Most of the bagging plants we sell to still stack sacks by hand, and they can't find people for it any more. I want us to build a four-axis palletizing robot arm on its own stand, complete with a gripper for filled bags, about 300 a year. It has to handle 120 kg at 2.4 m reach, gripper and bag together. Bags weigh up to 50 kg and are roughly 600 mm long, 350 to 420 wide and 120 to 160 thick. They're woven, dusty and never quite flat. At 1.7 m from the robot's centre it must set a bag on an empty 150 mm pallet and also on a pile 1.6 m high, turned to any heading, within 5 mm of the same spot each time.

It should swing through at least 280°, with the main axes reaching 100°/s and the bag's turning axis 250°/s. The feet have to fit a 1 m square on a concrete floor, nothing may rise above 3.5 m, and the whole thing must stay under 1.5 tonnes for the forklift. Customers will want their own grippers too, so the tool face follows ISO 9409-1-125-6-M10. The halls have 380 V three-phase and 6 bar air; the control cabinet stands apart. If power or air fails, the arm stays where it is and the bag stays in the gripper. ISO 10218-1 applies.

We're a machine builder working in castings, plate and turned parts. We have no gear grinder, and our boring head is too small for large bores, so plan around both.

The designer's answer:

**Where the shoulder has to be**

Two bag positions set the geometry: an empty pallet and a 1.6 m pile, both 1.7 m out. My gripper's tines hang 531 mm below the tool face, which is 185 below the wrist pivot. Releasing 40 mm above the surface, the pivot works between 906 and 2,356 mm above the floor. I put the shoulder near the middle, at 1,580: a 930 mm stand and a 650 mm base and turret.

The shoulder sits 290 forward of the swing axis, both arms are 1,000 long, and the tool axis is 200 ahead of the wrist. With the elbow open to 146°, reach is 290 + 2 × 1,000 × sin 73° + 200 = 2,403 mm. Opening the elbow further would let me shorten the arms, but it comes closer to a straight arm, where control gets poor.

**Keeping the bag level**

A driven wrist tilt would need a fifth motor where weight hurts most. Two passive parallelograms do the job instead. A rear link ties the turret to a bell crank at the elbow, and an upper rod ties the crank to the wrist. The crank's arms are 434 and 409 mm long, angled so that each parallelogram is still 22° from folding flat at its worse limit. The payload's 200 mm offset gives 120 × 9.81 × 0.2 = 235 N·m, or 1.5 kN in the rod at its shortest lever of 157 mm. A 1 g horizontal stop in the arm's plane, with the load 0.5 m below the pivot, raises that to about 5 kN. Taper roller pairs on ground pins, each bearing rated for some 50 kN, carry it without play.

**Carrying the arm**

The payload alone puts 120 × 9.81 × 1.913 = 2,250 N·m on the shoulder; with the arms I estimate 6,100. A 5.5 kW servo gives 26 N·m × 180 × 0.8 = 3,740 continuously, which isn't enough. Instead of a larger drive I add a 25 kN gas spring between turret and lower arm. It is longest with the arm upright, so it pushes back from either lean. At full reach its lever is 125 mm, so it takes 3,130 N·m and leaves about 2,970; no pose at rest leaves more than 3,150. In return it stands 0.22 m beside the shoulder reducer's main bearing and tilts it by about 5,600 N·m. Bringing the swing axis up to speed adds some 4,400, which makes 10,000 of the 11,000 allowed. Part of that is a guess, so the arms' inertia must be worked out; if it's too much, the swing must start more slowly.

The turret's neck under the shoulder takes the same load, mostly as twist. At 72 mm thick it would see an estimated 165 MPa at rest, and each start of the swing could raise that towards 165 × 10,000 / 5,600 = 295 MPa, while common ductile iron this thick yields at about 240; if the neck breaks, the arm comes down with its bag. So the neck is 180 × 110 mm, with only shallow pockets in its sides. Against twist that gives 0.235 × 180 × 110² = 512,000 mm³ instead of 0.258 × 180 × 72² = 241,000, or 2.1 times as much. I take a third of the stress at rest as bending, which falls only by 1.2. That leaves 110 / 2.1 + 55 / 1.2 = 98 MPa at rest and 98 + 130 / 2.1 = 160 at each start. An emergency stop at the swing drive's peak torque makes the 10,000 N·m 12,200 (22,000 is allowed for a moment), and the stress 98 + 195 / 2.1 = 191 MPa. These are estimates for the full section, to be tested with swing starts and emergency stops. The pockets, which leave 90 mm, and fatigue must be worked out first; if they govern, the pockets are filled. Iron this thick can shrink hollow as it sets, so the foundry feeds it and each neck is checked by ultrasound.

The elbow motor could sit at the shoulder and drive through another link. That link would have to work through the full 120° of elbow travel and share the rear with the levelling link. I put motor and reducer at the elbow: about 61 kg, some 570 N·m more at the shoulder. The elbow needs about 1,980 N·m and has about 2,500.

The swing drive has a 24-tooth pinion, a 126-tooth gear and a 30:1 reducer, 157.5:1 in all. Its motor stands 150 mm off the axis, which leaves the centre hollow for cables. Bringing the payload alone to speed in 0.6 s takes 120 × 2.4² × 3.3 = 2,300 N·m; the arms may double that, against a peak of 7,800. The tool axis has over 300 N·m. With 120 kg at a 0.3 m radius of gyration, reaching 300°/s in 0.3 s takes about 190.

Without a gear grinder, the gears are hobbed, case-hardened and given backlash for what the quench moves. On the swing gear that is 0.24 mm at 126 mm radius; behind 30:1 it is 0.15 mm at full reach, which bags don't notice.

**Iron, aluminium and tube**

Base, turret, arms, crank and links are ductile iron, sand cast. At 300 a year patterns pay, and cores give closed hollow sections that weldments would need many plates for. The forearm's wall is 9 mm. Castings have 1.5° of draft and 3 mm of stock on machined faces, and the turret and lower arm need several cores each. The wrist is aluminium A356, since each kilogram there costs 19 N·m at the shoulder. The large reducer seats are milled to H7, because our boring head can't reach them, and each must be gauged.

The stand is sawn tube, 8 mm thick, welded with gussets. A cast column would need a pattern nearly a metre high for a shape that stock tube already has. Its top pads are faced, tapped and reamed after welding, so weld distortion doesn't reach the robot.

**Holding a dusty bag**

Suction leaks on woven, dusty cloth, so I carry the bag from below. Two forks of six 12 mm stainless tines swing in under it, supporting 452 of its 600 mm, and a guided cylinder presses it from above. The space between tines and press runs from 107 to 182 mm. Between the tine bars there are 374 mm, or 464 with both slides set out.

At the wide setting, half the bag and half the 1,180 N press load try to open each fork with 250 × 0.115 + 590 × 0.095 = 85 N·m. The cylinder holds 1,680 N × 95 mm = 160. Opening swings the forks 61°, and the tips dip 33 mm on the way, hence the 40 mm release height.

**Cables, stops and failures**

Nine cables and an air hose rise through the swing axis, inside a tube that keeps grease off them. Six go on in a 42 mm conduit, clamped at seven places. The last bracket on the forearm is canted 30°, so the wrist's loop bows outward and not into the gripper.

Every motor has a spring-applied brake. The shoulder's holds 48 × 180 = 8,640 N·m, more than the whole arm without its gas spring. A pilot-operated check valve on each fork cylinder traps the closing air, and a pressure switch stops the arm.

Polyurethane stops limit the three main axes. They are meant to take peak motor torque (at the shoulder 9,000 / 0.213 = 42 kN, or 21.5 MPa, which the buffer's maker must confirm) and a run-in at teaching speed, but not the arm at full speed. Safety-rated limits in the cabinet therefore slow each axis over its last 35°. A separate switch in the wrist opens the stop circuit before the upper rod can fold.

**Building and servicing it**

The order is stand, base, swing reducer, turret, lower arm with its reducer, forearm, crank and rear link, wrist, upper rod, then the gas spring, fitted empty and charged afterwards. Harness and gripper come last. Each motor draws out with its pinion. The cable tube's lip seal goes in from below and can be renewed with the robot standing.

**Against the brief**

- 120 kg at 2.4 m: met for reach at 2,403 mm. Shoulder torque rests on estimated masses, to be tested. The gripper should weigh about 55 kg, leaving room for a 50 kg bag.
- Bag sizes: met. The pick-up conveyor needs gaps at the tines' 88 mm pitch, at least 50 mm deep.
- Pallet and pile at 1.7 m: met; the arm reaches 2.0 m at the pallet and 2.2 m on the pile. On an empty pallet it can't place a bag's centre nearer than 1.2 m, so the cell layout must respect that.
- Any heading: met, ±360°.
- Within 5 mm: to be tested. Beside a bag already laid, the forks must open above it, so the drop grows to about 200 mm; if bags then scatter, the gripper must be changed to release lower.
- Swing: met, 320°.
- Speeds: the gearing allows 114, 110 and 110°/s, and 300°/s at the tool, with the fastest motor at 3,300 of its 3,500 rpm. That is above its rated 2,000, so full speed with 120 kg at full reach is to be tested.
- Feet: met, 840 mm square.
- Height: met, about 3.17 m with the arm upright and the forearm raised.
- Mass: 1,190 to 1,320 kg by estimate, to be weighed.
- Tool face and supplies: six M10 on a 125 mm circle and cylinders sized at 6 bar, both met. The motors are rated at 400 V, so their torque at full speed on 380 V must be worked out.
- Power or air failure: brakes are sized for it. A swing braked at 48 × 157.5 = 7,560 N·m is only 3% under the drive's peak of 7,800, for which the neck has 191 of 240 MPa by estimate. If the sum with gear friction comes out too high, the swing needs a weaker brake; both cases to be tested. Trapped air holds the forks with 160 N·m against 85; if it leaks away too soon, they need a mechanical lock.
- ISO 10218-1: to be tested with the cabinet.

Weak spots still open: the wrist's conduit loop has only 10 mm to spare in its worst pose, so it must be tried there and lengthened if it pulls tight. The welded stand needs a boring mill that takes the whole frame; whether you have one is still to be asked. No robot may be released until the neck has passed its tests.

design.py (build123d, millimetres) builds the pieces and their assembly, and ends with product, the parts list, where each made piece names the folder of its shop programs. Part 1 of 5:

FILE: design.py
"""Four-axis palletizing robot, 120 kg at 2.4 m, on its pedestal, with a fork gripper for bags."""
import math
from collections import namedtuple
from functools import cache

from build123d import *


# A place across an axis is (x, y) for "z", (x, z) for "y" and (y, z) for "x". y is the same in every link: 0 on J1.
Seat = namedtuple("Seat", "axis at face out skim steps")  # a face that looks toward out, and its bores as (diameter, depth)
Flat = namedtuple("Flat", "axis box face out high", defaults=[6])  # a milled pad or slot; box is (u0, v0, u1, v1)
Drilled = namedtuple("Drilled", "axis places face out depth frame", defaults=[12, Pos()])  # holes in a face that looks toward out
Pivot = namedtuple("Pivot", "root grip bore outer wide cone cup cage seal tab nut nut_face nut_h length boss")
Servo = namedtuple("Servo", "size spigot circle screw flange stator brake encoder shaft reach key key_top draw")
Pinion = namedtuple("Pinion", "servo sleeve sleeve_end neck_end length recess module teeth shift")  # the draw screw's head lies in the recess
Reducer = namedtuple("Reducer", "length flange_from flange_to case_screws carrier_screws dowel_angle")


def polar(r, angles, at=(0, 0)):
    return [(at[0] + r * math.cos(math.radians(a)), at[1] + r * math.sin(math.radians(a))) for a in angles]


def ring(r, count, at=(0, 0), first=0):
    return polar(r, [first + 360 * k / count for k in range(count)], at)


def grid(us, vs):
    return [(u, v) for u in us for v in vs]


def four(u, v):
    return grid((-u, u), (-v, v))


def oblong(u0, v0, u1, v1, r):
    return [(u0 + r, v0 + r, r), (u1 - r, v0 + r, r), (u1 - r, v1 - r, r), (u0 + r, v1 - r, r)]


# Shop standards
STOCK, DRAFT, LEAD_IN, CUTTER_R = 3, 1.5, 0.8, 10
SLIP, GRIP = 0.04, 0.02  # come off every spigot and pin, and off the seat of every pressed ring; seats are H7
GASKET_T, GASKET_GAP, GASKET_R = 3, 2, 4  # closed-cell foam: free, squeezed, and its corners
PITCH = {3: 0.5, 4: 0.7, 5: 0.8, 6: 1, 8: 1.25, 10: 1.5, 12: 1.75, 16: 2, 20: 2.5}
CLEAR = {3: 3.4, 4: 4.5, 5: 5.5, 6: 6.6, 8: 9, 10: 11, 12: 13.5, 16: 18, 20: 22}
SINK = {5: 9.5, 6: 11, 8: 14, 10: 17.5, 12: 19.5}
HEAD = {3: 5.5, 4: 7, 5: 8.5, 6: 10, 8: 13, 10: 16, 12: 18, 16: 24, 20: 30}
SOCKET = {3: 2.5, 4: 3, 5: 4, 6: 5, 8: 6, 10: 8, 12: 10, 16: 14, 20: 17}

# Skeleton
SHOULDER = (290, 650)
LOWER_ARM, FOREARM = 1000, 1000
CRANK_FRONT, CRANK_REAR = (320, 255), (-385, 200)
J4_AT, FLANGE_DROP = (200, 0), 185
LEAN, DROOP = -30, 32  # lower arm from upright, forearm below level
LEAN_RANGE, ELBOW_RANGE, DROOP_RANGE, J1_TRAVEL, OVERRUN = (-40, 80), (26, 146), (-16, 104), 160, 3
LINK_FOOT = (SHOULDER[0] + CRANK_REAR[0], SHOULDER[1] + CRANK_REAR[1])
LINK_Y, EYE_W, EYE_GAP = 165, 70, 3
LINK_RIGHT, LINK_LEFT = LINK_Y - EYE_W / 2, LINK_Y + EYE_W / 2

# Pedestal
STAND_W, STAND_H, LEG, RAIL_H, TUBE_WALL = 650, 930, 130, 160, 8
FOOT, FOOT_T, FOOT_OUT, PAD, PAD_T, GUSSET_T = 230, 15, 95, 230, 22, 10
LEG_AT, LEG_L, RAIL_L = (STAND_W - LEG) / 2, STAND_H - FOOT_T - PAD_T, STAND_W - 2 * LEG
FOOT_AT, PAD_AT = STAND_W / 2 + FOOT_OUT - FOOT / 2, (STAND_W - PAD) / 2
ANCHORS = [(75, 25), (25, 75), (75, -80), (-80, 75)]
INNER_GUSSET, FOOT_GUSSET = (110, 140), (88, 210)

# Base
BASE_W, BASE_T, BASE_PARTING, DRUM_R, DRUM_TOP = 600, 35, 8, 205, 250
BASE_SPOT = BASE_T - 2
BASE_BOLT = (265, 180)
EYE_AT, POCKET_SCREWS = (225, 255), [*four(165, 268), *four(268, 240)]
LOCATOR_AT, LOCATOR_HEAD, LOCATOR_SHANK, LOCATOR_LAND = 215, (20, 15), (12, 18), 5  # locating pins DIN 6321, one round and one flattened
LOCATORS = [(s * LOCATOR_AT, s * LOCATOR_AT) for s in (1, -1)]
# The welded pedestal is faced, tapped and reamed in one set-up, alike at each corner, so the robot can face any of its sides
PAD_THREADS, PAD_LOCATOR = [(u - PAD_AT, v - PAD_AT) for u, v in (BASE_BOLT, BASE_BOLT[::-1])], [(LOCATOR_AT - PAD_AT,) * 2]
RAIL_THREADS = [(LEG_AT - BASE_BOLT[0], RAIL_L / 2 + s * BASE_BOLT[1]) for s in (-1, 1)]
BASE_CONE = [(0, 30), (258, 30), (257, 52, 15), (DRUM_R + 1, 172, 30), (DRUM_R - 1, DRUM_TOP + STOCK), (0, DRUM_TOP + STOCK)]
BASE_ROOM = [(0, -10), (243, -10), (243, 48, 15), (192, 166, 14), (0, 166)]
SUMP_Z, DRAIN_Z, DRAIN_ANGLE = 178, 222, -22.5  # the floor of J1's grease room, and its outlet
SUMP = [(0, SUMP_Z), (170, SUMP_Z, 8), (172, 260), (0, 260)]
FLOOR_MOUTH, FLOOR_D, FLOOR_T, FLOOR_Z, FLOOR_SCREWS = 2 * BASE_ROOM[1][0], 520, 2, 11, ring(252, 12, first=15)
FLOOR_SEAT = Seat("z", (0, 0), 0, -1, FLOOR_D + 10, [(FLOOR_D + 4, FLOOR_Z)])
DUCT, DUCT_TOP, DUCT_WINDOW = (-402, -115, -150, 115), 215, (-90, 36, 90, 194)
DUCT_SPIGOT, SPIGOT_L, SPIGOT_R, SPIGOT_LEAD, BOX_GASKET = (-104, 22, 104, 208), 20, 6, 1.5, (-109, 17, 109, 213)
DUCT_END = Flat("x", (-120, 0, 120, 222), -396, -1, 9)
CELL_BOX, CELL_BOX_TOP, CELL_WINDOW, CELL_WINDOW_R = (-130, -309, 115, -150), 172, (-104, 30, 89, 150), 16
CELL_FACE = Flat("y", (-148, -10, 133, 190), -303, -1, 9)
LID, LID_T, LID_SCREWS = (-124, 10, 109, 170), 2, grid((-113, 98), (21, 159))
BOARD, BOARD_T, BOARD_AT, BOARD_HOLES, BOARD_PLUG, STANDOFF = (110, 80), 1.6, (5, 90), four(49, 34), (47, 0), 10
CELLS = grid([12], (27, 9, -9, -27))
CELL_PEGS = [(x - u, y + v) for x, y in CELLS for u, v in ((2.75, -6), (49.23, 6))]  # AA cell holder 2460
BOX_DEEP, BOX_T, BOX_SEAM, BOX_PLAY, BOX_SCREWS = 95, 2, 0.2, 1, grid([DUCT_END.face + 10], (60, 170))
BOX_BACK, BOX_MID = DUCT_END.face + SPIGOT_L - GASKET_GAP - BOX_DEEP, (DUCT_SPIGOT[1] + DUCT_SPIGOT[3]) / 2
BOX_W, BOX_H = (DUCT_SPIGOT[k + 2] - DUCT_SPIGOT[k] + 2 * BOX_T + BOX_PLAY for k in (0, 1))
RATING_PLATE, RATING_PLATE_AT = (80, 60, 1), (-240, 168)
INLET_AT, AIR_INLET = (45, BOX_MID), (-20, 70)
INLET_HOLES, INLET_CUT = four(16, 65), [(INLET_AT[0] + u, INLET_AT[1] + v, r) for u, v, r in oblong(-18, -56, 18, 56, 3)]  # size 24 B bulkhead housing
INLET_SCREWS = [(INLET_AT[0] + u, INLET_AT[1] + v) for u, v in INLET_HOLES]
HARNESS, HARNESS_R, LEAD_D, GROMMET_LIP = (10, 7, 10, 7, 10, 7, 7, 12, 12, 7), 23, 5, 4  # the air hose, then the cables round the J1 axis
RELIEF, RELIEF_T, RELIEF_SCREWS, BASE_EARTH, BOX_EARTH = (0, 72, 103, 158), 3, grid([97], (90, 140)), (-97, BOX_MID), (-80, 175)
J1_LUG_X, J1_LUG_Y, J1_LUG_TOP, J1_BUFFER_Z, J1_BUFFER, J1_BUFFER_HOLES = -296, 22, 300, 287.5, (60, 24), ring(16, 2)
J1_BUFFER_PADS = [Flat("y", (-345, 270, -248, 320), s * J1_LUG_Y, s, 9) for s in (1, -1)]
J1_BUFFER_SCREWS, BUFFER_D, BUFFER_H = [(J1_LUG_X + u, J1_BUFFER_Z) for u, _ in J1_BUFFER_HOLES], 50, 30
J1_CASE, J1_CASE_R = 350, 191
J1_CASE_SEAT = Seat("z", (0, 0), DRUM_TOP, 1, 2 * DRUM_R + 4, [(J1_CASE, 58)])
J1_CASE_SCREWS, J1_CASE_DOWEL = polar(J1_CASE_R, [45 * k + a for k in range(8) for a in (-7, 0, 7)]), polar(J1_CASE_R, [22.5])

# Servos and their pinions
LARGE = Servo(180, 114.3, 200, 12, 20, 155, 48, 42, 35, 79, 10, 20.5, 12)
MEDIUM = Servo(130, 110, 145, 8, 14, 175, 45, 42, 24, 55, 8, 15, 8)
SMALL = MEDIUM._replace(stator=125)
J1_PINION = Pinion(LARGE, 55, 116, 142, 168, 14, 2, 24, 0)
J2_PINION = Pinion(LARGE, 55, 87, 112, 140, 0, 1.5, 16, 0.5)
J3_PINION = Pinion(MEDIUM, 40, 64, 86, 110, 0, 1.5, 16, 0.5)
SMALL_PINION = Pinion(SMALL, 40, 68, 86, 120, 10, 1.25, 20, 0)
SPIGOT_DEEP, SEAL_DEEP, SEAL_W, PINION_START, PLUG_MOUTH = 6, 30, 8, 8, (52, 0, 24)
LARGE_BORES, LARGE_WAY = [(LARGE.spigot, SPIGOT_DEEP), (90, SEAL_DEEP)], 83
SMALL_BORES, SMALL_WAY = [(MEDIUM.spigot, SPIGOT_DEEP), (62, SEAL_DEEP)], 50
POWER_SOCKET, ENCODER_SOCKET = 20, 16  # unlike, so that neither plug fits the other's
GEAR_TEETH, GEAR_Z, GEAR_W, GEAR_HUB, GEAR_PILOT, GEAR_SCREWS = 126, 330, 24, 364, 132, ring(57, 6)
GEAR_BEARING, GEAR_HUB_D, BACKLASH, PINION_BEARING, PINION_BEARING_Z = (90, 115, 13), 96, 0.12, (55, 80, 13), 390
GEAR_SEAT = Seat("z", (0, 0), GEAR_Z, -1, 140, [(GEAR_PILOT, 3), (80, 50)])
# With planets shifted the other way, the spur stages of J2, J3 and J4 are 242, 230 and 98 across, in carriers of 250, 250 and 112.
J1_RATIO, REDUCER_PINS, PLANET_TEETH = 30, 40, (72, 68, 28)
J2_RATIO, J3_RATIO, J4_RATIO = (1 + REDUCER_PINS * planet // p.teeth for planet, p in zip(PLANET_TEETH, (J2_PINION, J3_PINION, SMALL_PINION)))

# Reducers
J1_FLANGE_T, J1_CARRIER, J1_CARRIER_TOP, J1_CARRIER_R, J1_CASE_RING_Z = 30, 316, 318, 148, 241
J1_CARRIER_SCREWS, J1_CARRIER_DOWEL = polar(J1_CARRIER_R, [half + a for half in (0, 180) for a in (*range(10, 43, 8), *range(108, 125, 8))]), polar(J1_CARRIER_R, [165])
J1_CARRIER_THREAD = 32
CARRIER, CASE, CASE_FLANGE, CARRIER_R, CASE_R, GREASE_WAY, GREASE_WAYS = 250, 280, 325, 112, 152, 16, ring(75, 3)
J1_FACE_RING, ARM_FACE_RING, J4_FACE_RING = 270, 194, 24  # O-rings inside the carriers' bolt circles
SHOULDER_REDUCER = Reducer(130, 57, 87, ring(CASE_R, 24, first=7.5), polar(CARRIER_R, [90 * k + a for k in range(4) for a in range(-20, 21, 10)]), 135)
ARM_REDUCER = Reducer(110, 45, 75, ring(CASE_R, 16, first=11.25), polar(CARRIER_R, [120 * k + a for k in range(3) for a in range(-30, 31, 10)]), 180)
J2_CARRIER_SCREWS, J2_CARRIER_DOWEL = [(SHOULDER[0] + u, SHOULDER[1] + v) for u, v in SHOULDER_REDUCER.carrier_screws], polar(CARRIER_R, [-SHOULDER_REDUCER.dowel_angle], SHOULDER)
J3_CARRIER_SCREWS, J3_CARRIER_DOWEL = [(LOWER_ARM + u, v) for u, v in ARM_REDUCER.carrier_screws], polar(CARRIER_R, [ARM_REDUCER.dowel_angle], (LOWER_ARM, 0))
J4_CASE, J4_CARRIER, J4_FLANGE_T, J4_OUT, J4_CASE_R = 140, 112, 25, 39, 80
J4_CASE_SCREWS, J4_CARRIER_SCREWS, J4_CARRIER_DOWEL, FLANGE_SCREW_Z = ring(J4_CASE_R, 12, first=15), ring(29, 6, first=30), [(46, 0)], 21
TOOL_D, TOOL_T, TOOL_PILOT, DOWEL_D, TOOL_SCREWS, TOOL_DOWELS = 160, 40, 80, 10, ring(62.5, 6, first=30), ring(62.5, 2)  # ISO 9409-1-125-6-M10, with a second dowel
TOOL_SEATS = [Seat("z", (0, 0), TOOL_T, 1, TOOL_D, [(J4_CARRIER, 4)]), Seat("z", (0, 0), 0, -1, TOOL_D, [(TOOL_PILOT, 8)])]
PILOTS = (J1_CASE, J1_CARRIER, CASE, CARRIER, J4_CASE, LARGE.spigot, MEDIUM.spigot)  # the H7 seats that centre reducers and servos

# Turret, in the base's coordinates
TURRET_Z, DECK, COLUMN_TOP, J1_MOTOR_PAD, HOUSING_R = 300, 392, 500, 184, 182
TURRET_PARTING, COLUMN_JOINT, HOUSING_JOINT, WALL_JOINTS = 380, 490, -64, (107, 264)  # where the mould parts, and where its cores meet
J1_MOTOR = polar(J1_PINION.module * (GEAR_TEETH + J1_PINION.teeth) / 2, [260])[0]
J2_CARRIER_Y, J2_DOME_Y = -110, -150
GEAR_BEARING_FLOAT = 1  # over its outer ring, which slides in the turret, and enters only after the carrier's pilot
TURRET_SEAT = Seat("z", (0, 0), TURRET_Z, -1, 516, [(J1_CARRIER, J1_CARRIER_TOP - TURRET_Z), (264, 62), (GEAR_BEARING[1] + SLIP, GEAR_HUB + GEAR_BEARING[2] + GEAR_BEARING_FLOAT - TURRET_Z), (104, 82.5)])
TUBE_PAD = Flat("z", (-48, -48, 48, 48), DECK + 10, 1)
TUBE_SEAT = Seat("z", (0, 0), TUBE_PAD.face, 1, 92, [(88, 4), (80, 30)])
J1_MOTOR_SEAT = Seat("z", J1_MOTOR, COLUMN_TOP, 1, 252, [*LARGE_BORES, (LARGE_WAY, 48)])
J2_SEAT = Seat("y", SHOULDER, -27, 1, 2 * HOUSING_R + 4, [(335, 63), (CARRIER, -27 - J2_CARRIER_Y), (180, 95), (LARGE_WAY, 102)])
J2_MOTOR_SEAT = Seat("y", SHOULDER, -158, -1, 256, LARGE_BORES)
WALL_Y, TURRET_BACK, HARNESS_HOLE = 275, -300, (-180, 440)
LEFT_WALL = [(-301, 374, 6), (55, 374, 6), (-95, 625, 260), (-301, 625, 6)]
LEFT_DECK = [(-301, 60, 20), (150, 60, 20), (150, 170, 60), (55, WALL_Y + 1, 40), (-301, WALL_Y + 1, 12)]
TURRET_NOSE = [(90, -205, 10), (308, -154, 20), (308, 0, 30), (150, 150, 10), (85, 0, 10)]
NECK_BACK, NECK_RIGHT, NECK_LEFT, NECK_KNEE, NECK_LEAN, NECK_BLEND = 112, -138, -28, 408, (93, 0, 122), 12
NECK = [(NECK_BACK, NECK_RIGHT, 30), (292, NECK_RIGHT, 8), (292, NECK_LEFT, 8), (NECK_BACK, NECK_LEFT, 30)]
NECK_POCKET, NECK_POCKET_DEEP = [(190, 420, 12), (234, 420, 10), (264, 458, 8), (190, 480, 10)], 10
DRUM_POCKETS = [([(*polar(195, [26])[0], 27), (0, 0, 220), (*polar(195, [234])[0], 27), (0, 0, -166)], 374),
                *(([(*at, 27) for at in polar(192, ends)], top) for ends, top in (((286, 298), 374), ((320, 332), 350), ((-6, 4), 350)))]  # lower under the neck
J1_EAR_PAD, J2_EAR_Y, J2_ZERO_R = Flat("z", (-330, -40, -256, 40), TURRET_Z + 3, -1, 7), (-102, -77), 228
BRACKET_PAD = Flat("z", (-262, 38, -92, 142), 630, 1)
SPRING_PAD = Flat("x", (50, 352, 296, 645), TURRET_BACK, -1)
SPRING_PAD_SCREWS, BRACKET_SCREWS, BRACKET_DOWELS = grid((105, 259), (448, 602)), grid((-236, -170), (58, 124)), grid((-232, -130), [92])
# The stops bear each drive's peak torque, at 21 MPa on the buffers, and a run-in at teaching speed. At working speed the safe limits, listed with the electrics, brake the arm before them.
STRIKER_SCREWS, STRIKER_DOWELS, STRIKER_T, STOP_DOWEL, STOP_DOWEL_L, STOP_DOWEL_HOLE = polar(237, (-14, -6, 6, 14)), polar(237, (-10, 10)), 25, 12, 30, 17
DOG, DOG_T, DOG_SLOT, DOG_SCREWS, J2_BUFFER_R, J2_BUFFER_Y = (188, -47, 238, 47), 50, 14, grid([208], (-13, 13)), 213, -52
DOG_DOWELS = grid([J2_BUFFER_R], (-35, 35))
TUBE_D, TUBE_BORE, TUBE_FOOT, TUBE_RING_Z, TUBE_FLANGE, TUBE_FLANGE_T, TUBE_SCREWS = 75, 69, 152, 389, oblong(*TUBE_PAD.box, 14), 6, four(36, 36)  # square, to pass the J1 motor's flange
TUBE_NIP, TUBE_NECK, TUBE_FLANGE_PLAY = 0.1, 79, 0.3  # the collar stands out of its seat by the nip; the loose flange clamps it, and keys two flats of the neck
TUBE_STEPS = [(TUBE_D, 380), (80 - SLIP, TUBE_SEAT.face - TUBE_SEAT.steps[0][1]), (87, TUBE_SEAT.face + TUBE_NIP), (TUBE_NECK, TUBE_SEAT.face + TUBE_FLANGE_T + 5)]
TUBE_GROOVE = (TUBE_SEAT.steps[1][0] - 4, TUBE_RING_Z - 1.7, TUBE_RING_Z + 1.7)
# The tube's seal goes into the base from below, behind a plate, and is renewed through the battery window
TUBE_WAY, TUBE_SEAL_SEAT = Seat("z", (0, 0), SUMP_Z, 1, 84, [(80, 24)]), Seat("z", (0, 0), 158, -1, 136, [(90, SEAL_W)])
SEAL_PLATE_D, SEAL_PLATE_T, SEAL_PLATE_SCREWS = 126, 3, ring(55, 4, first=45)

# Gas spring
SPRING_FOOT, SPRING_HEAD, SPRING_Y, SPRING_EYE_W = (-340, 525), (30, -140), 185, 40
SPRING_PIN, SPRING_PIN_L, SPRING_PIN_THREAD, SPRING_D, SPRING_BODY, SPRING_ROD, SPRING_ROD_L = 25, 165, 18, 90, 590, 50, 330
PIN_HEAD, PIN_HEAD_T, PIN_HEAD_SCREW_R, COVER_D, COVER_T, COVER_SCREW_R = 52, 6, 19, 84, 6, 34
FOOT_PIN_SEAT = Seat("y", SPRING_FOOT, 272, 1, PIN_HEAD + 2, [])

# Passive pivots; cage is the free diameter beside a cup
LINK_PIVOT = Pivot(45, 42, 35, 72, 18.25, 17, 15, 67, 62, 6, 52, 44, 8, EYE_W, 108)  # taper roller bearing 30207, tab washer MB7, lock nut KM7
CRANK_PIVOT = Pivot(60, 30, 50, 90, 21.75, 20, 17, 85, 80, 6, 70, 61, 11, 80, 140)  # taper roller bearing 30210, tab washer MB10, lock nut KM10
WRIST_PIVOT = LINK_PIVOT._replace(cage=64)  # face to face, so its caps bear on the cups' thick faces
SEAL_AT, CONE_AT, SLEEVE_L, CAGE_ROOM, TAB_T, TAB_DEEP, TAB_PLAY, SHIM_T, CAP_T, PIN_WALL, PIN_SCREW_R = 5, 14, 10, 5, 1.25, 3, 1, 0.5, 10, 28, 14

# Lower arm: x from J2 to J3, z to the rear
ARM_PARTING, ARM_LEFT, ARM_DISC_R, ARM_DISC_Y, ARM_DISC_BLEND, J3_CARRIER_Y, HEAD_FLOOR = 150, 280, 177, 46, 14, 135, 178
ARM_OUTLINE = [(*SPRING_HEAD, 72), (130, -150, 58), (400, -442, -300), (820, -102, 40), (820, -18, 40), (728, 55, 40), (230, -150, 245)]
ARM_LAYERS = [(108, 14), (122, 1), (ARM_PARTING, 0), (245, 2.5), (ARM_LEFT, (14, 16, 32, 30, 30, 30, 26))]
ARM_ROOM = [(135, -145, 60), (400, -442, -300), (795, -102, 40), (795, -18, 40), (722, 55, 40), (215, 48, 45)]
ARM_ROOM_LAYERS = [(119, 23), (129, 12), (241, 14), (269, 37)]
ARM_FLARE = [(-12, [(40, -105, 55), (185, -35, 40), (185, 30, 40), (90, 75, 50)]), (35, [(38, -112, 57), (225, -68, 42), (225, 36, 42), (108, 66, 50)]),
             (80, [(36, -124, 60), (305, -84, 44), (305, 38, 44), (132, 48, 50)]), (116, [(35, -135, 62), (450, -70, 44), (450, 38, 44), (165, 28, 50)])]
ARM_FLARE_ROOM = [(38, [(38, -112, 40), (208, -68, 25), (208, 36, 25), (108, 66, 33)]), (80, [(36, -124, 43), (275, -84, 27), (275, 38, 27), (132, 48, 33)]),
                  (106, [(36, -131, 43), (340, -85, 27), (340, 39, 27), (157, 33, 31)])]
ARM_NECK = [(140, -127, 24), (340, -85, 26), (340, 39, 26), (216, 40, 23)]  # the way from the beam's hollow into the flare's
ARM_FORK = [(-100, -240, 5), (5, -240, 5), (5, -194, 5), (92, -194, 5), (198, 150, 5), (-100, 150, 5)]
ARM_FORK_Y, ARM_FLARE_JOINT = (SPRING_Y - 49, SPRING_Y + 49), ARM_FLARE_ROOM[-1][0]
ARM_WINDOW, ARM_EYE, ARM_FRONT_EYE = (610, -20, 145, 80), (480, -28, 40), (140, 195, 31)
ARM_CHEEK_WINDOW = [(35, -58, 12), (135, -112, 12), (140, 48, 12)]
ARM_FOOT_SEAT = Seat("y", (0, 0), J2_CARRIER_Y + SHOULDER_REDUCER.flange_to, -1, 490, [(CASE, 46)])
ARM_GATE = Flat("y", (-200, -60, 5 - ARM_DISC_R, 60), ARM_DISC_Y, -1, 75)  # the casting's gate is milled off the disc's rim
ARM_HEAD_SEAT = Seat("y", (LOWER_ARM, 0), 105, -1, 324, [(290, 22), (CARRIER, J3_CARRIER_Y - 105), (180, 37)])
ARM_PIN_SEAT = Seat("y", (LOWER_ARM, 0), LINK_LEFT, 1, 106, [(CRANK_PIVOT.root, CRANK_PIVOT.grip)])
ARM_COVER_SEAT = Seat("y", SPRING_HEAD, ARM_LEFT - 1, 1, COVER_D + 4, [(PIN_HEAD + 2, PIN_HEAD_T + 7)])
HEAD_PIN_Y = ARM_COVER_SEAT.face - ARM_COVER_SEAT.steps[0][1]
# The elbow's stop stands in the gap between the arms, with its sleeve against the lower arm's wall
J3_STOP_R, J3_STOP_ANGLE, J3_STOP_D, J3_STOP_GRIP, J3_STOP_BOSS, J3_STOP_SLEEVE, J3_STOP_SCREW_Z = 205, 166, 45, 50, 42, (50, 70, 40), 33
J3_STOP_SEAT = Seat("y", polar(J3_STOP_R, [J3_STOP_ANGLE], (LOWER_ARM, 0))[0], ARM_HEAD_SEAT.face, -1, 76, [(J3_STOP_D, J3_STOP_GRIP + 1)])
J3_STOP_FLOOR = J3_STOP_SEAT.face + J3_STOP_SEAT.steps[0][1]
J3_STOP_STEPS = [(J3_STOP_D - SLIP, 0), (J3_STOP_SLEEVE[0] + 1, J3_STOP_SLEEVE[2]), (J3_STOP_SLEEVE[0] + 4, J3_STOP_SLEEVE[2] + 4)]

# Forearm: x from J3 to the wrist, z up. Rows are x, right, left, bottom, top, depth of the crease, lower bevel
FORE_ROWS = [(30, -80, 55, -146, 156, 14, 30), (160, -80, 55, -108, 147, 14, 30), (300, -80, 55, -72, 135, 14, 28), (440, -80, 55, -51, 122, 14, 24),
             (580, -79, 55, -42, 108, 18, 20), (720, -74, 54, -42, 92, 42, 16), (860, -65, 53, -48, 74, 70, 14), (1000, -54, 51, -56, 54, 76, 14)]
FORE_WALL, FORE_HEAD_R, FORE_RIM_Y, NOSE_R, NOSE_Y, NOSE_BORE = 9, 165, -92, 62, 58, 36
FORE_WINDOWS = [[(255, 54, 28), (340, 48, 23)], [(435, 48, 24), (490, 45, 22)], [(590, 42, 25), (675, 33, 19)]]
FORE_CASE_SEAT = Seat("y", (0, 0), J3_CARRIER_Y - ARM_REDUCER.flange_to, 1, 2 * FORE_HEAD_R + 4, [(CASE, 38), (SMALL_WAY, 68)])
J3_MOTOR_SEAT = Seat("y", (0, 0), -30, -1, 196, SMALL_BORES)
NOSE_SEATS = [Seat("y", (FOREARM, 0), NOSE_Y, 1, 2 * NOSE_R + 4, [(NOSE_BORE, 2 * NOSE_Y + 0.5)]), Seat("y", (FOREARM, 0), -NOSE_Y, -1, 2 * NOSE_R + 4, [])]
FORE_EAR, FORE_EAR_Y, J3_ZERO_R, DISH_Y = -90, 58, 190, -8
FORE_LUG, FORE_LUG_Y = [(120, 33, 5), (232, 33, 6), (210, 78, 10), (100, 115, 5)], J3_STOP_SEAT.face - 3  # with x through the stop that it meets
NOSE_CAM_R, NOSE_CAM_W = 72, 16  # the limit switch sees this cam while the forearm is within its slopes

# Crank and links
CRANK_Y = LINK_LEFT + EYE_GAP + EYE_W / 2
CRANK_OUTLINE = [(0, 0, 78), (560, -270, -535), (*CRANK_FRONT, 36), (-70, 790, -620), (*CRANK_REAR, 38), (-520, -400, -550)]
CRANK_SLOT, CRANK_SLOT_W = polar(108, (70, 100, 130)), 34
ROD_OUTLINE = [(0, 0, 50), (130, -236, -200), (FOREARM - 130, -236, -200), (FOREARM, 0, 50), (FOREARM - 130, 236, -200), (130, 236, -200)]
ROD_POCKETS, POCKET_W, WEB, BAR_W = [(105, 375), (420, 665), (710, 915)], 46, 14, 44
ROD_BOSSES = [((a[1] + b[0]) / 2, 12) for a, b in zip(ROD_POCKETS, ROD_POCKETS[1:])]
BOW_OUTLINE = [(0, 0, 40), (LOWER_ARM / 2, -880, -950), (LOWER_ARM, 0, 40), (LOWER_ARM / 2, -560, 715)]
BOW_POCKET, BOW_HOLES = [(150, 45), (290, 85), (440, 110)], [(92, 27), (LOWER_ARM / 2, 112), (LOWER_ARM - 92, 27)]
BRACKET_Y = LINK_RIGHT - EYE_GAP - EYE_W / 2
BRACKET_WEB = (BRACKET_Y - 21, BRACKET_Y + 20)
BRACKET_FOOT = Flat("z", BRACKET_PAD.box, BRACKET_PAD.face, -1)
SPRING_BRACKET_FOOT = Flat("x", (76, 420, 286, 630), TURRET_BACK, 1)
SPRING_SLOT = Flat("x", (SPRING_Y - 20.2, 478, SPRING_Y + 20.2, 578), -376, 1, 80)

# Wrist: origin on its pivot
WRIST_R, WRIST_FLOOR, WRIST_RIM, CHEEK_Y, CHEEK_IN, CHEEK_WAY = 122, -58, 160, 125, 62, LINK_PIVOT.root + 5
WRIST_PARTING, WRIST_JOINT = -43, 112  # where the mould parts, and where its side cores meet
WRIST_LEVER = [(10, 10, 32), (225, 115, 24), (*CRANK_FRONT, 38), (-20, 330, -280)]
WRIST_WINDOW = [(62, 2, 6), (178, 2, 8), (178, 70, 6)]
J4_MOTOR_SEAT = Seat("z", J4_AT, -10, 1, 168, SMALL_BORES)
J4_CASE_SEAT = Seat("z", J4_AT, -110, -1, 186, [(J4_CASE, 28), (110, 58), (SMALL_WAY, 71)])
CHEEK_SEATS = [Seat("y", (0, 0), s * CHEEK_Y, s, LINK_PIVOT.boss + 6, [(LINK_PIVOT.outer, 35), (LINK_PIVOT.seal, 44), (CHEEK_WAY, 66)]) for s in (1, -1)]
LIMIT_THREAD, LIMIT_X, LIMIT_L, LIMIT_POST, LIMIT_POST_TOP = (12, 1), NOSE_CAM_R + 3, 35, (86, -14, 100, 14), 14  # inductive switch M12 x 1, on a post
PLUG_PAD, PLUG_PAD_SCREWS = Flat("y", (166, -36, 254, 36), -128, -1), grid((190, 230), [0])
PLUG_SHELF, PLUG_SHELF_FOOT, PLUG_SHELF_OUT, PLUG_SHELF_T, BULKHEAD_HOLE, TOOL_PLUGS = 85, -20, 68, 3, 20.5, grid((188, 228), [-168])

# Grease goes in on each reducer's motor side, passes through it and comes out on the far side.
PORT_D, PORT_PITCH, PORT_BOSS, J2_INLET_R, FLANGE_PORT_Z, FLANGE_WAY = 12, 1.5, 3, 170, 28, 8
J2_INLET = Drilled("x", [(-120, 0)], J2_INLET_R, 1, 86, Pos(SHOULDER[0], 0, SHOULDER[1]) * Rot(0, -32, 0))
PORTS = {"base": [Drilled("x", [(0, DRAIN_Z)], DRUM_R - 1, 1, 26, Rot(0, 0, DRAIN_ANGLE))],  # J1 out
         "turret": [Drilled("z", [(60, 95)], DECK, 1, 36), J2_INLET],  # J1 in, J2 in
         "lower arm": [Drilled("y", [(-100, -50)], ARM_DISC_Y + PORT_BOSS, 1, 29), Drilled("y", polar(77, (104, 126), (LOWER_ARM, 0)), HEAD_FLOOR + PORT_BOSS, 1, 43)],  # J2 out, J3 out and vent
         "forearm": [Drilled("y", polar(108, [270]), DISH_Y, -1, 35)],  # J3 in
         "wrist": [Drilled("x", [(0, -72)], J4_AT[0] + 91, 1, 40)],  # J4 in
         "gripper": [Drilled("x", [(0, FLANGE_PORT_Z)], -TOOL_D / 2, -1, TOOL_D / 2 + 8)]}  # J4 out

# Dowels clock both sides of each reducer, and set the link bracket square
PEG_D, PEG_L = 8, 20
DOWELS = {"base": [Drilled("z", J1_CASE_DOWEL, DRUM_TOP, 1)],
          "turret": [Drilled("z", J1_CARRIER_DOWEL, J1_CARRIER_TOP, -1), Drilled("y", J2_CARRIER_DOWEL, J2_CARRIER_Y, 1), Drilled("z", BRACKET_DOWELS, BRACKET_PAD.face, 1)],
          "lower arm": [Drilled("y", [(CASE_R, 0)], ARM_FOOT_SEAT.face, -1), Drilled("y", J3_CARRIER_DOWEL, J3_CARRIER_Y, -1)],
          "forearm": [Drilled("y", [(CASE_R, 0)], FORE_CASE_SEAT.face, 1)],
          "wrist": [Drilled("z", polar(J4_CASE_R, [180], J4_AT), J4_CASE_SEAT.face, -1)],
          "gripper": [Drilled("z", J4_CARRIER_DOWEL, TOOL_T - 4, 1, 14)]}

# Zeroing: reamed holes of 8 take a pin across J1 at 0, across J2 with the arm upright and across J3 with the elbow square; J4's two take a forked gauge at 0.
ZERO_HOLES = {"base": [Drilled("z", [(J1_LUG_X, 0)], J1_LUG_TOP, 1)],
              "turret": [Drilled("z", [(J1_LUG_X, 0)], J1_EAR_PAD.face, -1, 30), Drilled("y", polar(J2_ZERO_R, [90], SHOULDER), J2_EAR_Y[1], 1, 30)],
              "lower arm": [Drilled("y", polar(J3_ZERO_R, [FORE_EAR - 90], (LOWER_ARM, 0)), ARM_LAYERS[0][0], -1)],
              "forearm": [Drilled("y", polar(J3_ZERO_R, [FORE_EAR]), FORE_EAR_Y, 1, 70)],
              "wrist": [Drilled("x", [(0, -97)], J4_AT[0] + 91, 1)],
              "gripper": [Drilled("x", [(0, FLANGE_PORT_Z)], TOOL_D / 2, 1)]}

# Pairs of M8 threads for the user's own cables
SPARE_THREADS = {"turret": [Drilled("y", grid([158], (430, 466)), NECK_RIGHT - 6, -1), Drilled("y", grid((-205, -165), [570]), WALL_Y, 1)],
                 "lower arm": [Drilled("z", grid((195, 225), [60]), -150, -1), Drilled("y", [(780, 4), (742, 32)], ARM_LEFT, 1, 18)],
                 "forearm": [Drilled("y", [(850, 16), (874, 6)], 55, 1, 14)],
                 "wrist": [Drilled("y", grid((105, 178), [-28]), WRIST_R + 4, 1)]}

# Conduit brackets: x along the conduit from the clamp's middle
CONDUIT_D, CLAMP_L, CLAMP_D, CLAMP_BAND, CLAMP_RISE, CLAMP_EAR, CLAMP_SCREWS = 42, 40, 50, 16, 32, 7, grid([0], (-33, 33))
CLAMP_RIB_D, CLAMP_RIB_W, CLAMP_RIBS = 38, 2, (-12, 0, 12)  # in the grooves of corrugated conduit NW 36
CLAMP_BEAD, CLAMP_BEAD_AT = 0.8, 15  # on each nose of a clamp, for a gland's cuff to snap over
GLAND_CUFF, GLAND_END, GLAND_R = 50, 62, 12  # where the conduit ends, where its gland does, and the circle of the cables in it
TURRET_LEADS, WRIST_LEADS = [(d, 60 * k - 90) for k, d in enumerate(HARNESS[:6])], [(10, -45), (7, 45), (10, 135), (7, -135)]  # each cable's diameter and angle
BRACKET_T, BRACKET_HOLES = 6, grid([-88], (-18, 18))
BRACKET_OUTLINE = [(-102, -28, 5), (-34, -28, 8), (-20, -42, 5), (20, -42, 5), (20, 42, 5), (-20, 42, 5), (-34, 28, 8), (-102, 28, 5)]
# The forearm's second bracket is bent, so that the wrist's loop bows outward and not down into the gripper
CANTED_CLAMP, CANT, CANT_AT = 5, 30, -58
CANTED = Pos(CANT_AT, 0, 2 * BRACKET_T) * Rot(0, -CANT, 0) * Pos(-CANT_AT, 0, -2 * BRACKET_T)
HOOD_SEAT, HOOD, HOOD_T, HOOD_STEP, HOOD_RISE = Seat("y", (-245, HARNESS_HOLE[1]), WALL_Y + 2, 1, 64, []), (-22, -42, 196, 42), 2, 26, 70
HOOD_SCREWS, HOOD_WINDOW = [(0, v) for _, v in BRACKET_HOLES], oblong(50, -27, 115, 27, 4)
# link, place, face, the way that it looks, heading
CLAMPS = [("turret", (-25, 440), WALL_Y + 2, 1, 0), ("lower arm", (235, -28), ARM_LEFT + 2, 1, 180), ("lower arm", (715, -28), ARM_LEFT + 2, 1, 0),
          ("crank", (165, 262), CRANK_Y + 26, 1, 100), ("forearm", (128, 178), FORE_RIM_Y - 2, -1, 124), ("forearm", (480, 14), -83, -1, 0),
          ("wrist", (22, 5), -CHEEK_Y - CAP_T - 2, -1, 180)]

# Gripper: origin on the tool flange; the second fork is the first turned half round
ADAPTER, ADAPTER_SCREWS = (148, 330, 20), four(50, 150)
BEAM, BEAM_X, BEAM_L = (40, 80), 50, 640
BEAM_TOP, BEAM_UNDER = -ADAPTER[2], -ADAPTER[2] - BEAM[1]
END_T, END_SCREWS, JACK_X, JACK_Z = 10, grid((-BEAM_X, BEAM_X), (BEAM_TOP - 14, BEAM_UNDER + 14)), 96, -82
GUIDE_Y, GUIDE_L, GUIDE_HOLES, GUIDE_H, RUNNER_HOLES = 220, 170, (-60, 0, 60), 30, four(16, 18)  # profile rail, size 20
SLIDE_TOP, SLIDE_T = BEAM_UNDER - GUIDE_H, 15
SLIDE_HALF = [(20, 222, 8), (20, 128, 4), (178, 128, 5), (178, 275, 15), (60, 275, 15), (60, 398, 8)]
FORK_AT, FORK_BEARING, FORK_SHAFT_D, FORK_SHAFT_L = (175, -190), (25, 47, 12), 30, 400
BLOCK_X, BLOCK_T, BLOCK_W, BLOCK_SCREWS = 156, 22, 90, (-34, 34)
SWING_X, SWING_T, SWING_BORE, SWING_SPOT = 180, 20, 50, 61
SWING_OUTLINE = [(0, 0, 42), (7, -85, -35), (46, -208, 4), (58, -208, 4), (56, -45, 26)]
TINE_BAR, TINE_BAR_L, TINE_BAR_AT = 30, 480, (27, -195)
TINES, TINE_D, TINE_UP, TINE_DOWN, TINE_IN, TINE_BEND, TINE_THREAD, TINE_CHAMFER = [88 * (k - 2.5) for k in range(6)], 12, 55, 140, 180, 24, 90, 1.5
RAM_AT, RAM_D, RAM_L, RAM_STROKE, TRUNNION = (370, -85), 76, 170, 100, 16
G_QUARTER, G_EIGHTH, STUD_L = (13.16, 1.337), (9.73, 0.907), 8  # pipe threads G1/4 and G1/8, as diameter and pitch
RAM_PORT_Z, FITTING_H, PILOT_MOUTH, SWITCH_L = 42, 32, (20, 0, 12), 46
LEVER_TIP, LEVER_T, LEVER_PIN = polar(100, [75])[0], 15, 12
LEVER_OUTLINE = [(0, 0, 27), (*LEVER_TIP, 14)]
EAR_T, EAR_W, EAR_GAP, EAR_BORE, EAR_SCREWS = 12, 50, 80.4, 18, (-16, 16)
LUG_Y, LUG_SCREWS = 240, (-13, 13)
HANGER, HANGER_SCREWS, PRESS_SCREWS, PRESS_PLATE_SCREWS = (150, 116, 12), four(BEAM_X, 45), four(16, 20), four(35, 18)
PRESS_TOP, PRESS_L, PRESS_Z, PRESS_T, PRESS_STROKE = BEAM_UNDER - HANGER[2], 150, -306, 6, 75
PRESS_BAR, PRESS_BAR_L, PRESS_BAR_Y, PRESS_BAR_SCREWS = 25, 460, 125, (-205, -60, 60, 205)
SHELF_BOX, SHELF_T, SHELF_SCREWS = (-208, -300, 70, -190), 6, grid((-BEAM_X, BEAM_X), (-285, -205))
VALVE_AT, VALVE_SCREWS, JUNCTION_AT, JUNCTION_SCREWS = (0, -245), ring(44, 2), (-180, -250), ring(30, 2, first=90)


# ---------------------------------------------------------------- features
def spot(axis, at, h):
    return Vector({"z": (at[0], at[1], h), "y": (at[0], h, at[1]), "x": (h, at[0], at[1])}[axis])


def put(axis, at, h, out=1, turn=0):
    """A place whose z points along the axis, toward out."""
    return Plane(spot(axis, at, h), spot(axis, polar(1, [turn])[0], 0), spot(axis, (0, 0), out)).location


def corners(points):
    """The circles in the corners (u, v, radius) of an anticlockwise polygon; hollow corners get a negative radius."""
    circles = []
    for k, (u, v, r) in enumerate(points):
        here = Vector(u, v)
        back, on = ((Vector(*p[:2]) - here).normalized() for p in (points[k - 1], points[(k + 1) % len(points)]))
        centre = here + (back + on).normalized() * r / math.sqrt((1 - back.dot(on)) / 2)
        circles.append((centre.X, centre.Y, math.copysign(r, on.cross(back).Z)))
    return circles


def square(at, size, r):
    return oblong(at[0] - size / 2, at[1] - size / 2, at[0] + size / 2, at[1] + size / 2, r)


def outline(axis, circles, h, inset=0):
    """Tangents and arcs that run anticlockwise round circles (u, v, radius), as a belt does."""
    insets = inset if isinstance(inset, tuple) else [inset] * len(circles)
    circles = [(u, v, r - less) for (u, v, r), less in zip(circles, insets)]
    if len(circles) == 1:
        return Wire.make_circle(circles[0][2], Plane(put(axis, circles[0], h)))
    pairs = list(zip(circles, circles[1:] + circles[:1]))
    normals = [math.atan2(b[1] - a[1], b[0] - a[0]) - math.acos((a[2] - b[2]) / math.dist(a[:2], b[:2])) for a, b in pairs]
    rim = lambda c, angle: spot(axis, (c[0] + c[2] * math.cos(angle), c[1] + c[2] * math.sin(angle)), h)
    edges = []
    for k, (a, b) in enumerate(pairs):
        sweep = (normals[k] - normals[k - 1]) % math.copysign(math.tau, a[2])
        if a[2]:
            edges.append(Edge.make_three_point_arc(*(rim(a, normals[k - 1] + sweep * t) for t in (0, 0.5, 1))))
        edges.append(Edge.make_line(rim(a, normals[k]), rim(b, normals[k])))
    return Wire(edges)


def slab(axis, circles, a, b, widest=None, edge=(0, 0), mode=Mode.ADD):
    """An outline extruded from a to b, with draft away from widest, and with its two rims rounded."""
    if widest is None:
        body = Solid.extrude(Face(outline(axis, circles, a)), spot(axis, (0, 0), b - a))
    else:
        body = Solid.make_loft([outline(axis, circles, h, abs(h - widest) * math.tan(math.radians(DRAFT))) for h in sorted({a, widest, b})], True)
    for h, r in zip((a, b), edge):
        if r:
            body = body.fillet(r, [e for e in body.edges() if all(abs((e @ t).dot(spot(axis, (0, 0), 1)) - h) < 0.01 for t in (0, 0.5, 1))])
    add(body, mode=mode)


def block(x0, x1, y0, y1, z0, z1, r=0, mode=Mode.ADD):
    body = Solid.make_box(x1 - x0, y1 - y0, z1 - z0, Plane((x0, y0, z0)))
    add(body.fillet(r, body.edges()) if r else body, mode=mode)


def turned(profile, axis="z", at=(0, 0), mode=Mode.ADD):
    """A profile of (radius, height) or (radius, height, blend), revolved about the axis."""
    place = lambda p: spot(axis, (at[0] + p[0], at[1]), p[1])
    face = Face(Wire.make_polygon([place(p) for p in profile]))
    for p in profile:
        if len(p) == 3:
            face = face.fillet_2d(p[2], [face.vertices().sort_by_distance(place(p))[0]])
    add(Solid.revolve(face, 360, Axis(spot(axis, at, 0), spot(axis, (0, 0), 1))), mode=mode)


def cylinders(axis, places, d, a, b):
    return [Solid.make_cylinder(d / 2, abs(b - a), Plane(put(axis, at, min(a, b)))) for at in places]


def rounds(axis, places, d, a, b, mode=Mode.ADD):
    add(cylinders(axis, places, d, a, b), mode=mode)


def holes(axis, places, d, a, b):
    rounds(axis, places, d, a, b, Mode.SUBTRACT)


def tapped(axis, places, size, face, depth):
    """Blind threads; depth has the sign of the way in, and the tap drill goes three pitches further."""
    end = face + depth
    add(cylinders(axis, places, size, face, end) + cylinders(axis, places, size - PITCH[size], face + depth / 2, end + math.copysign(3 * PITCH[size], depth)), mode=Mode.SUBTRACT)


def sunk(axis, places, size, top, floor, end):
    """Clearance holes to end, counterbored from top to floor."""
    holes(axis, places, SINK[size], top, floor)
    holes(axis, places, CLEAR[size], top, end)


def curved_pocket(points, width, mouth, floor):
    """A drafted slot through three points of the side view."""
    plane = Plane.XZ.offset(-mouth)
    with BuildSketch(plane) as slot:
        SlotArc(Edge.make_three_point_arc(*points), width)
    extrude(slot.sketch, amount=abs(floor - mouth), dir=(0, math.copysign(1, floor - mouth), 0), taper=8, mode=Mode.SUBTRACT)


def core_out(*seats):
    """The bores of seats as cast, with their stock on."""
    bores = []
    for s in seats:
        for d, depth in s.steps:
            through = (d, depth) == s.steps[-1] and (d in (LARGE_WAY, SMALL_WAY, CHEEK_WAY) or depth > 100)
            bores += cylinders(s.axis, [s.at], d - 2 * STOCK, s.face + s.out * 2 * STOCK, s.face - s.out * (depth + (2 * STOCK if through else -STOCK)))
    add(bores, mode=Mode.SUBTRACT)


def machine(*faces):
    for s in faces:
        if isinstance(s, Flat):
            slab(s.axis, oblong(*s.box, CUTTER_R), s.face, s.face + s.out * s.high, mode=Mode.SUBTRACT)
            continue
        profile, level = [(0, -2 * STOCK), (s.skim / 2, -2 * STOCK), (s.skim / 2, 0)], 0
        for d, depth in s.steps:
            profile += [(d / 2 + LEAD_IN, level), (d / 2, level + LEAD_IN), (d / 2, depth)]
            level = depth
        turned([(r, s.face - s.out * depth) for r, depth in [*profile, (0, level)]], s.axis, s.at, Mode.SUBTRACT)

def teeth(module, count, a, b, shift=0, thinner=BACKLASH, taller=0, mode=Mode.ADD):
    """A 20 degree involute spur gear with a tooth on +x; shift is its profile shift, in modules."""
    pitch, pressure = module * count / 2, math.radians(20)
    base, root, tip = pitch * math.cos(pressure), pitch + (shift - 1.25) * module + taller, pitch + (shift + 1) * module + taller
    thick = module * (math.pi / 2 + 2 * shift * math.tan(pressure)) - thinner
    roll = lambda r: math.tan(t := math.acos(min(base / r, 1))) - t
    half = lambda r: math.degrees(thick / (2 * pitch) + roll(pitch) - roll(r))
    low, step, edges = max(base, root), 360 / count, []
    for k in range(count):
        at = lambda r, side: polar(r, [k * step + side * half(r)])[0]
        for side in (-1, 1):
            edges.append(Edge.make_three_point_arc(*(at(r, side) for r in (low, (low + tip) / 2, tip))))
            if low > root:
                edges.append(Edge.make_line(at(root, side), at(low, side)))
        edges.append(Edge.make_three_point_arc(at(tip, -1), at(tip, 0), at(tip, 1)))
        edges.append(Edge.make_three_point_arc(at(root, 1), *polar(root, [(k + 0.5) * step, (k + 1) * step - half(root)])))
    add(Solid.extrude(Face(Wire(edges)), (0, 0, b - a)).translate((0, 0, a)), mode=mode)


def motor_screws(servo, at=(0, 0)):
    return ring(servo.circle / 2, 4, at, 45)


def cap_screws(pivot, at=(0, 0)):
    return ring((pivot.outer + pivot.boss) / 4 - 1, 6, at, 30)


def pin_seats(at, face, out):
    """An eye that holds a pivot pin, which stands out of face."""
    return [Seat("y", at, face, out, LINK_PIVOT.boss + 4, [(LINK_PIVOT.root, LINK_PIVOT.grip)]), Seat("y", at, face - out * EYE_W, -out, LINK_PIVOT.boss + 4, [])]


def bearing_seats(at, face, out, p=LINK_PIVOT):
    """An eye that holds a pivot's bearings; its cap lies on face."""
    end = EYE_GAP + p.length
    bores = [(p.outer, end - CONE_AT - p.wide + p.cup), (p.cage, end - SEAL_AT - SEAL_W), (p.seal, end - SEAL_AT)]
    return [Seat("y", at, face, out, p.boss + 4, bores), Seat("y", at, face - out * p.length, -out, p.boss + 4, [(p.root + 5, 10)])]


def cast_eye(seats, parting):
    a, b = sorted(s.face for s in seats)
    slab("y", [(*seats[0].at, seats[0].skim / 2 - 2)], a - STOCK, b + STOCK, parting, (4, 4))


def finish_pin_eye(seats):
    front, back = seats
    machine(*seats)
    sunk("y", ring(PIN_SCREW_R, 6, front.at, 30), 6, back.face, back.face + front.out * 8, front.face)
    holes("y", [front.at], 6, back.face, front.face)  # jacking thread


def finish_bearing_eye(seats, pivot=LINK_PIVOT):
    machine(*seats)
    tapped("y", cap_screws(pivot, seats[0].at), 6, seats[0].face, -14 * seats[0].out)


def clamp_seats(link):
    """The pads of a link's conduit brackets, each with its two screws."""
    pads = [(polar(BRACKET_HOLES[0][0], [heading], at)[0], face, out, heading) for name, at, face, out, heading in CLAMPS if name == link]
    pads += [(HOOD_SEAT.at, HOOD_SEAT.face, HOOD_SEAT.out, 0)] * (link == "turret")
    return [(Seat("y", at, face, out, 64, []), ring(BRACKET_HOLES[1][1], 2, at, heading + 90)) for at, face, out, heading in pads]


def cast_clamp_pads(link, high):
    for s, _ in clamp_seats(link):
        slab("y", [(*s.at, 30)], s.face - s.out * high, s.face + s.out * STOCK, s.face - s.out * high)


def finish_clamp_pads(link, thread=12):
    for s, screws in clamp_seats(link):
        machine(s)
        tapped("y", screws, 6, s.face, -thread * s.out)


def mouths(rows):
    """The places of drilled holes, with z out of them."""
    return [row.frame * put(row.axis, at, row.face, row.out) for row in rows for at in row.places]


def cast_spare_pad(row, places, high):
    root = row.face - row.out * high
    slab(row.axis, [(*at, 13) for at in places], root, row.face, root, (0, 2))


def small_holes(link):
    """A link's grease ports, dowel holes, zeroing holes and spare threads."""
    for row in PORTS[link]:
        with Locations(*mouths([row])):
            add(cylinders("z", [(0, 0)], PORT_D, 6, -14) + cylinders("z", [(0, 0)], PORT_D - PORT_PITCH, 0, -row.depth), mode=Mode.SUBTRACT)
    add([hole for row in DOWELS[link] + ZERO_HOLES[link] for hole in cylinders(row.axis, row.places, PEG_D, row.face, row.face - row.out * row.depth)], mode=Mode.SUBTRACT)
    for row in SPARE_THREADS.get(link, []):
        tapped(row.axis, row.places, 8, row.face, -row.out * row.depth)


def pin_head_screws(at=(0, 0)):
    return ring(PIN_HEAD_SCREW_R, 2, at, 90)


def leaning(lean):
    """The lower arm's place on the turret."""
    return Pos(spot("y", SHOULDER, 0)) * Rot(0, lean - 90, 0)


BRACKET_EYE = pin_seats(LINK_FOOT, LINK_RIGHT - EYE_GAP, 1)
BOW_EYES = [bearing_seats((0, 0), LINK_LEFT, 1), bearing_seats((LOWER_ARM, 0), LINK_RIGHT, -1)]
CRANK_EYES = [pin_seats(at, LINK_LEFT + EYE_GAP, -1) for at in (CRANK_REAR, CRANK_FRONT)]
CRANK_HUB = bearing_seats((0, 0), LINK_LEFT + EYE_GAP + CRANK_PIVOT.length, 1, CRANK_PIVOT)
ROD_EYES = [bearing_seats((0, 0), LINK_RIGHT, -1), pin_seats((FOREARM, 0), LINK_RIGHT, -1)]
LEVER_EYE = bearing_seats(CRANK_FRONT, LINK_RIGHT - EYE_GAP - EYE_W, -1)
J2_STOPS = {s: leaning(lean - s * OVERRUN) * Pos(J2_BUFFER_R, 0, s * (DOG[3] + BUFFER_H)) for lean, s in zip(LEAN_RANGE, (1, -1))}
J2_BUFFERS = [stop * put("z", (0, J2_BUFFER_Y), 0, -s) for s, stop in J2_STOPS.items()]
J3_STOPS = {s: Rot(0, 180 - J3_STOP_ANGLE + elbow - s * OVERRUN, 0) for elbow, s in zip(ELBOW_RANGE, (1, -1))}


# ---------------------------------------------------------------- castings
@cache
def base_skin():
    half = BASE_W / 2
    with BuildPart() as base:
        slab("z", square((0, 0), BASE_W, 55), BASE_PARTING, BASE_T, BASE_PARTING, (0, 4))
        with PolarLocations(0, 4):
            slab("z", corners([(112, 112, 10), (half - 1, 112, 6), (half - 1, half - 1, 54), (112, half - 1, 6)]), -STOCK, BASE_PARTING, BASE_PARTING)
        turned(BASE_CONE)
        slab("z", oblong(*DUCT, 12), BASE_PARTING, DUCT_TOP, BASE_PARTING, (0, 3))
        slab("z", oblong(*CELL_BOX, 9), BASE_PARTING, CELL_BOX_TOP, BASE_PARTING, (0, 3))
        # lug of the J1 stop, and its rib
        slab("z", oblong(J1_LUG_X - 36, -28, J1_LUG_X + 34, 28, 7), DUCT_TOP - 8, J1_LUG_TOP, DUCT_TOP - 8, (0, 3))
        slab("z", oblong(-372, -14, -320, 14, 8), DUCT_TOP - 8, 250, DUCT_TOP - 8, (0, 5))
    return base.part


@cache
def base_room():
    ceiling = BASE_ROOM[-1][1]
    with BuildPart() as room:
        turned(SUMP)
        slab("z", [(*polar(r, [DRAIN_ANGLE])[0], 11) for r in (140, 174)], SUMP_Z, DRAIN_Z + 8, SUMP_Z)  # the way past the reducer to the outlet
        turned(BASE_ROOM)
        slab("z", [(0, 0, TUBE_SEAL_SEAT.skim / 2 - 2)], TUBE_SEAL_SEAT.face - STOCK, ceiling, ceiling, mode=Mode.SUBTRACT)
        slab("x", oblong(*DUCT_WINDOW, 14), DUCT[0] - 10, -215)
        slab("x", oblong(*DUCT_WINDOW[:3], 150, 14), -216, -150)
        slab("y", oblong(*CELL_WINDOW, CELL_WINDOW_R), CELL_BOX[1] - 10, -150)
    return room.part


def make_base():
    with BuildPart() as base:
        add(base_skin())
        add(base_room(), mode=Mode.SUBTRACT)
        split(bisect_by=Plane.XY)
        machine(J1_CASE_SEAT, TUBE_WAY, TUBE_SEAL_SEAT, FLOOR_SEAT, DUCT_END, CELL_FACE, *J1_BUFFER_PADS)
        with BuildSketch(Plane.YZ.offset(DUCT_END.face)) as rebate:
            add(Face(outline("z", oblong(*DUCT_END.box, CUTTER_R), 0)))
            add(Face(outline("z", oblong(*DUCT_SPIGOT, SPIGOT_R), 0)), mode=Mode.SUBTRACT)
        extrude(rebate.sketch, amount=SPIGOT_L, mode=Mode.SUBTRACT)
        chamfer(base.faces().filter_by(Plane.YZ).sort_by(Axis.X)[0].outer_wire().edges(), SPIGOT_LEAD)
        holes("z", LOCATORS, LOCATOR_HEAD[0], 0, LOCATOR_HEAD[1] + 3)
        tapped("z", J1_CASE_SCREWS, 12, DRUM_TOP, -24)
        for places, size, face in ((four(*BASE_BOLT), CLEAR[20], 40), (four(*EYE_AT), 16, 40), (POCKET_SCREWS, 12, 24)):
            holes("z", places, size, 0, BASE_T)
            holes("z", places, face, BASE_SPOT, BASE_T + 1)
        tapped("y", LID_SCREWS, 5, CELL_FACE.face, 12)
        tapped("x", [*RELIEF_SCREWS, BASE_EARTH], 5, DUCT_END.face, 12)
        for s in (-1, 1):
            holes("y", BOX_SCREWS, 6, s * (DUCT_WINDOW[2] - 2), s * DUCT_SPIGOT[2])
            tapped("y", J1_BUFFER_SCREWS, 6, s * J1_LUG_Y, -14 * s)
        tapped("z", FLOOR_SCREWS, 5, FLOOR_Z, 12)
        tapped("z", SEAL_PLATE_SCREWS, 5, TUBE_SEAL_SEAT.face, 11)
        small_holes("base")
    return base.part


def turret_neck():
    """The nose, and on it the neck that carries the shoulder: it takes the gas spring's twist and J1's torque."""
    with BuildPart() as neck:
        slab("z", corners(TURRET_NOSE), 368, DECK, TURRET_PARTING, (5, 3))
        slab("z", corners(NECK), DECK, NECK_KNEE)
        fillet([e for f in neck.faces() for root in f.inner_wires() for e in root.edges()], NECK_BLEND)
        add(Solid.extrude(Face(outline("z", corners(NECK), NECK_KNEE)), NECK_LEAN))
        slab("z", oblong(NECK_BACK, NECK_RIGHT, 270, NECK_LEFT, 30), NECK_KNEE, SHOULDER[1] - 10)
        for y, s in ((NECK_RIGHT, 1), (NECK_LEFT, -1)):
            slab("y", corners(NECK_POCKET), y, y + s * NECK_POCKET_DEEP, y, (0, 6), Mode.SUBTRACT)
    return neck.part
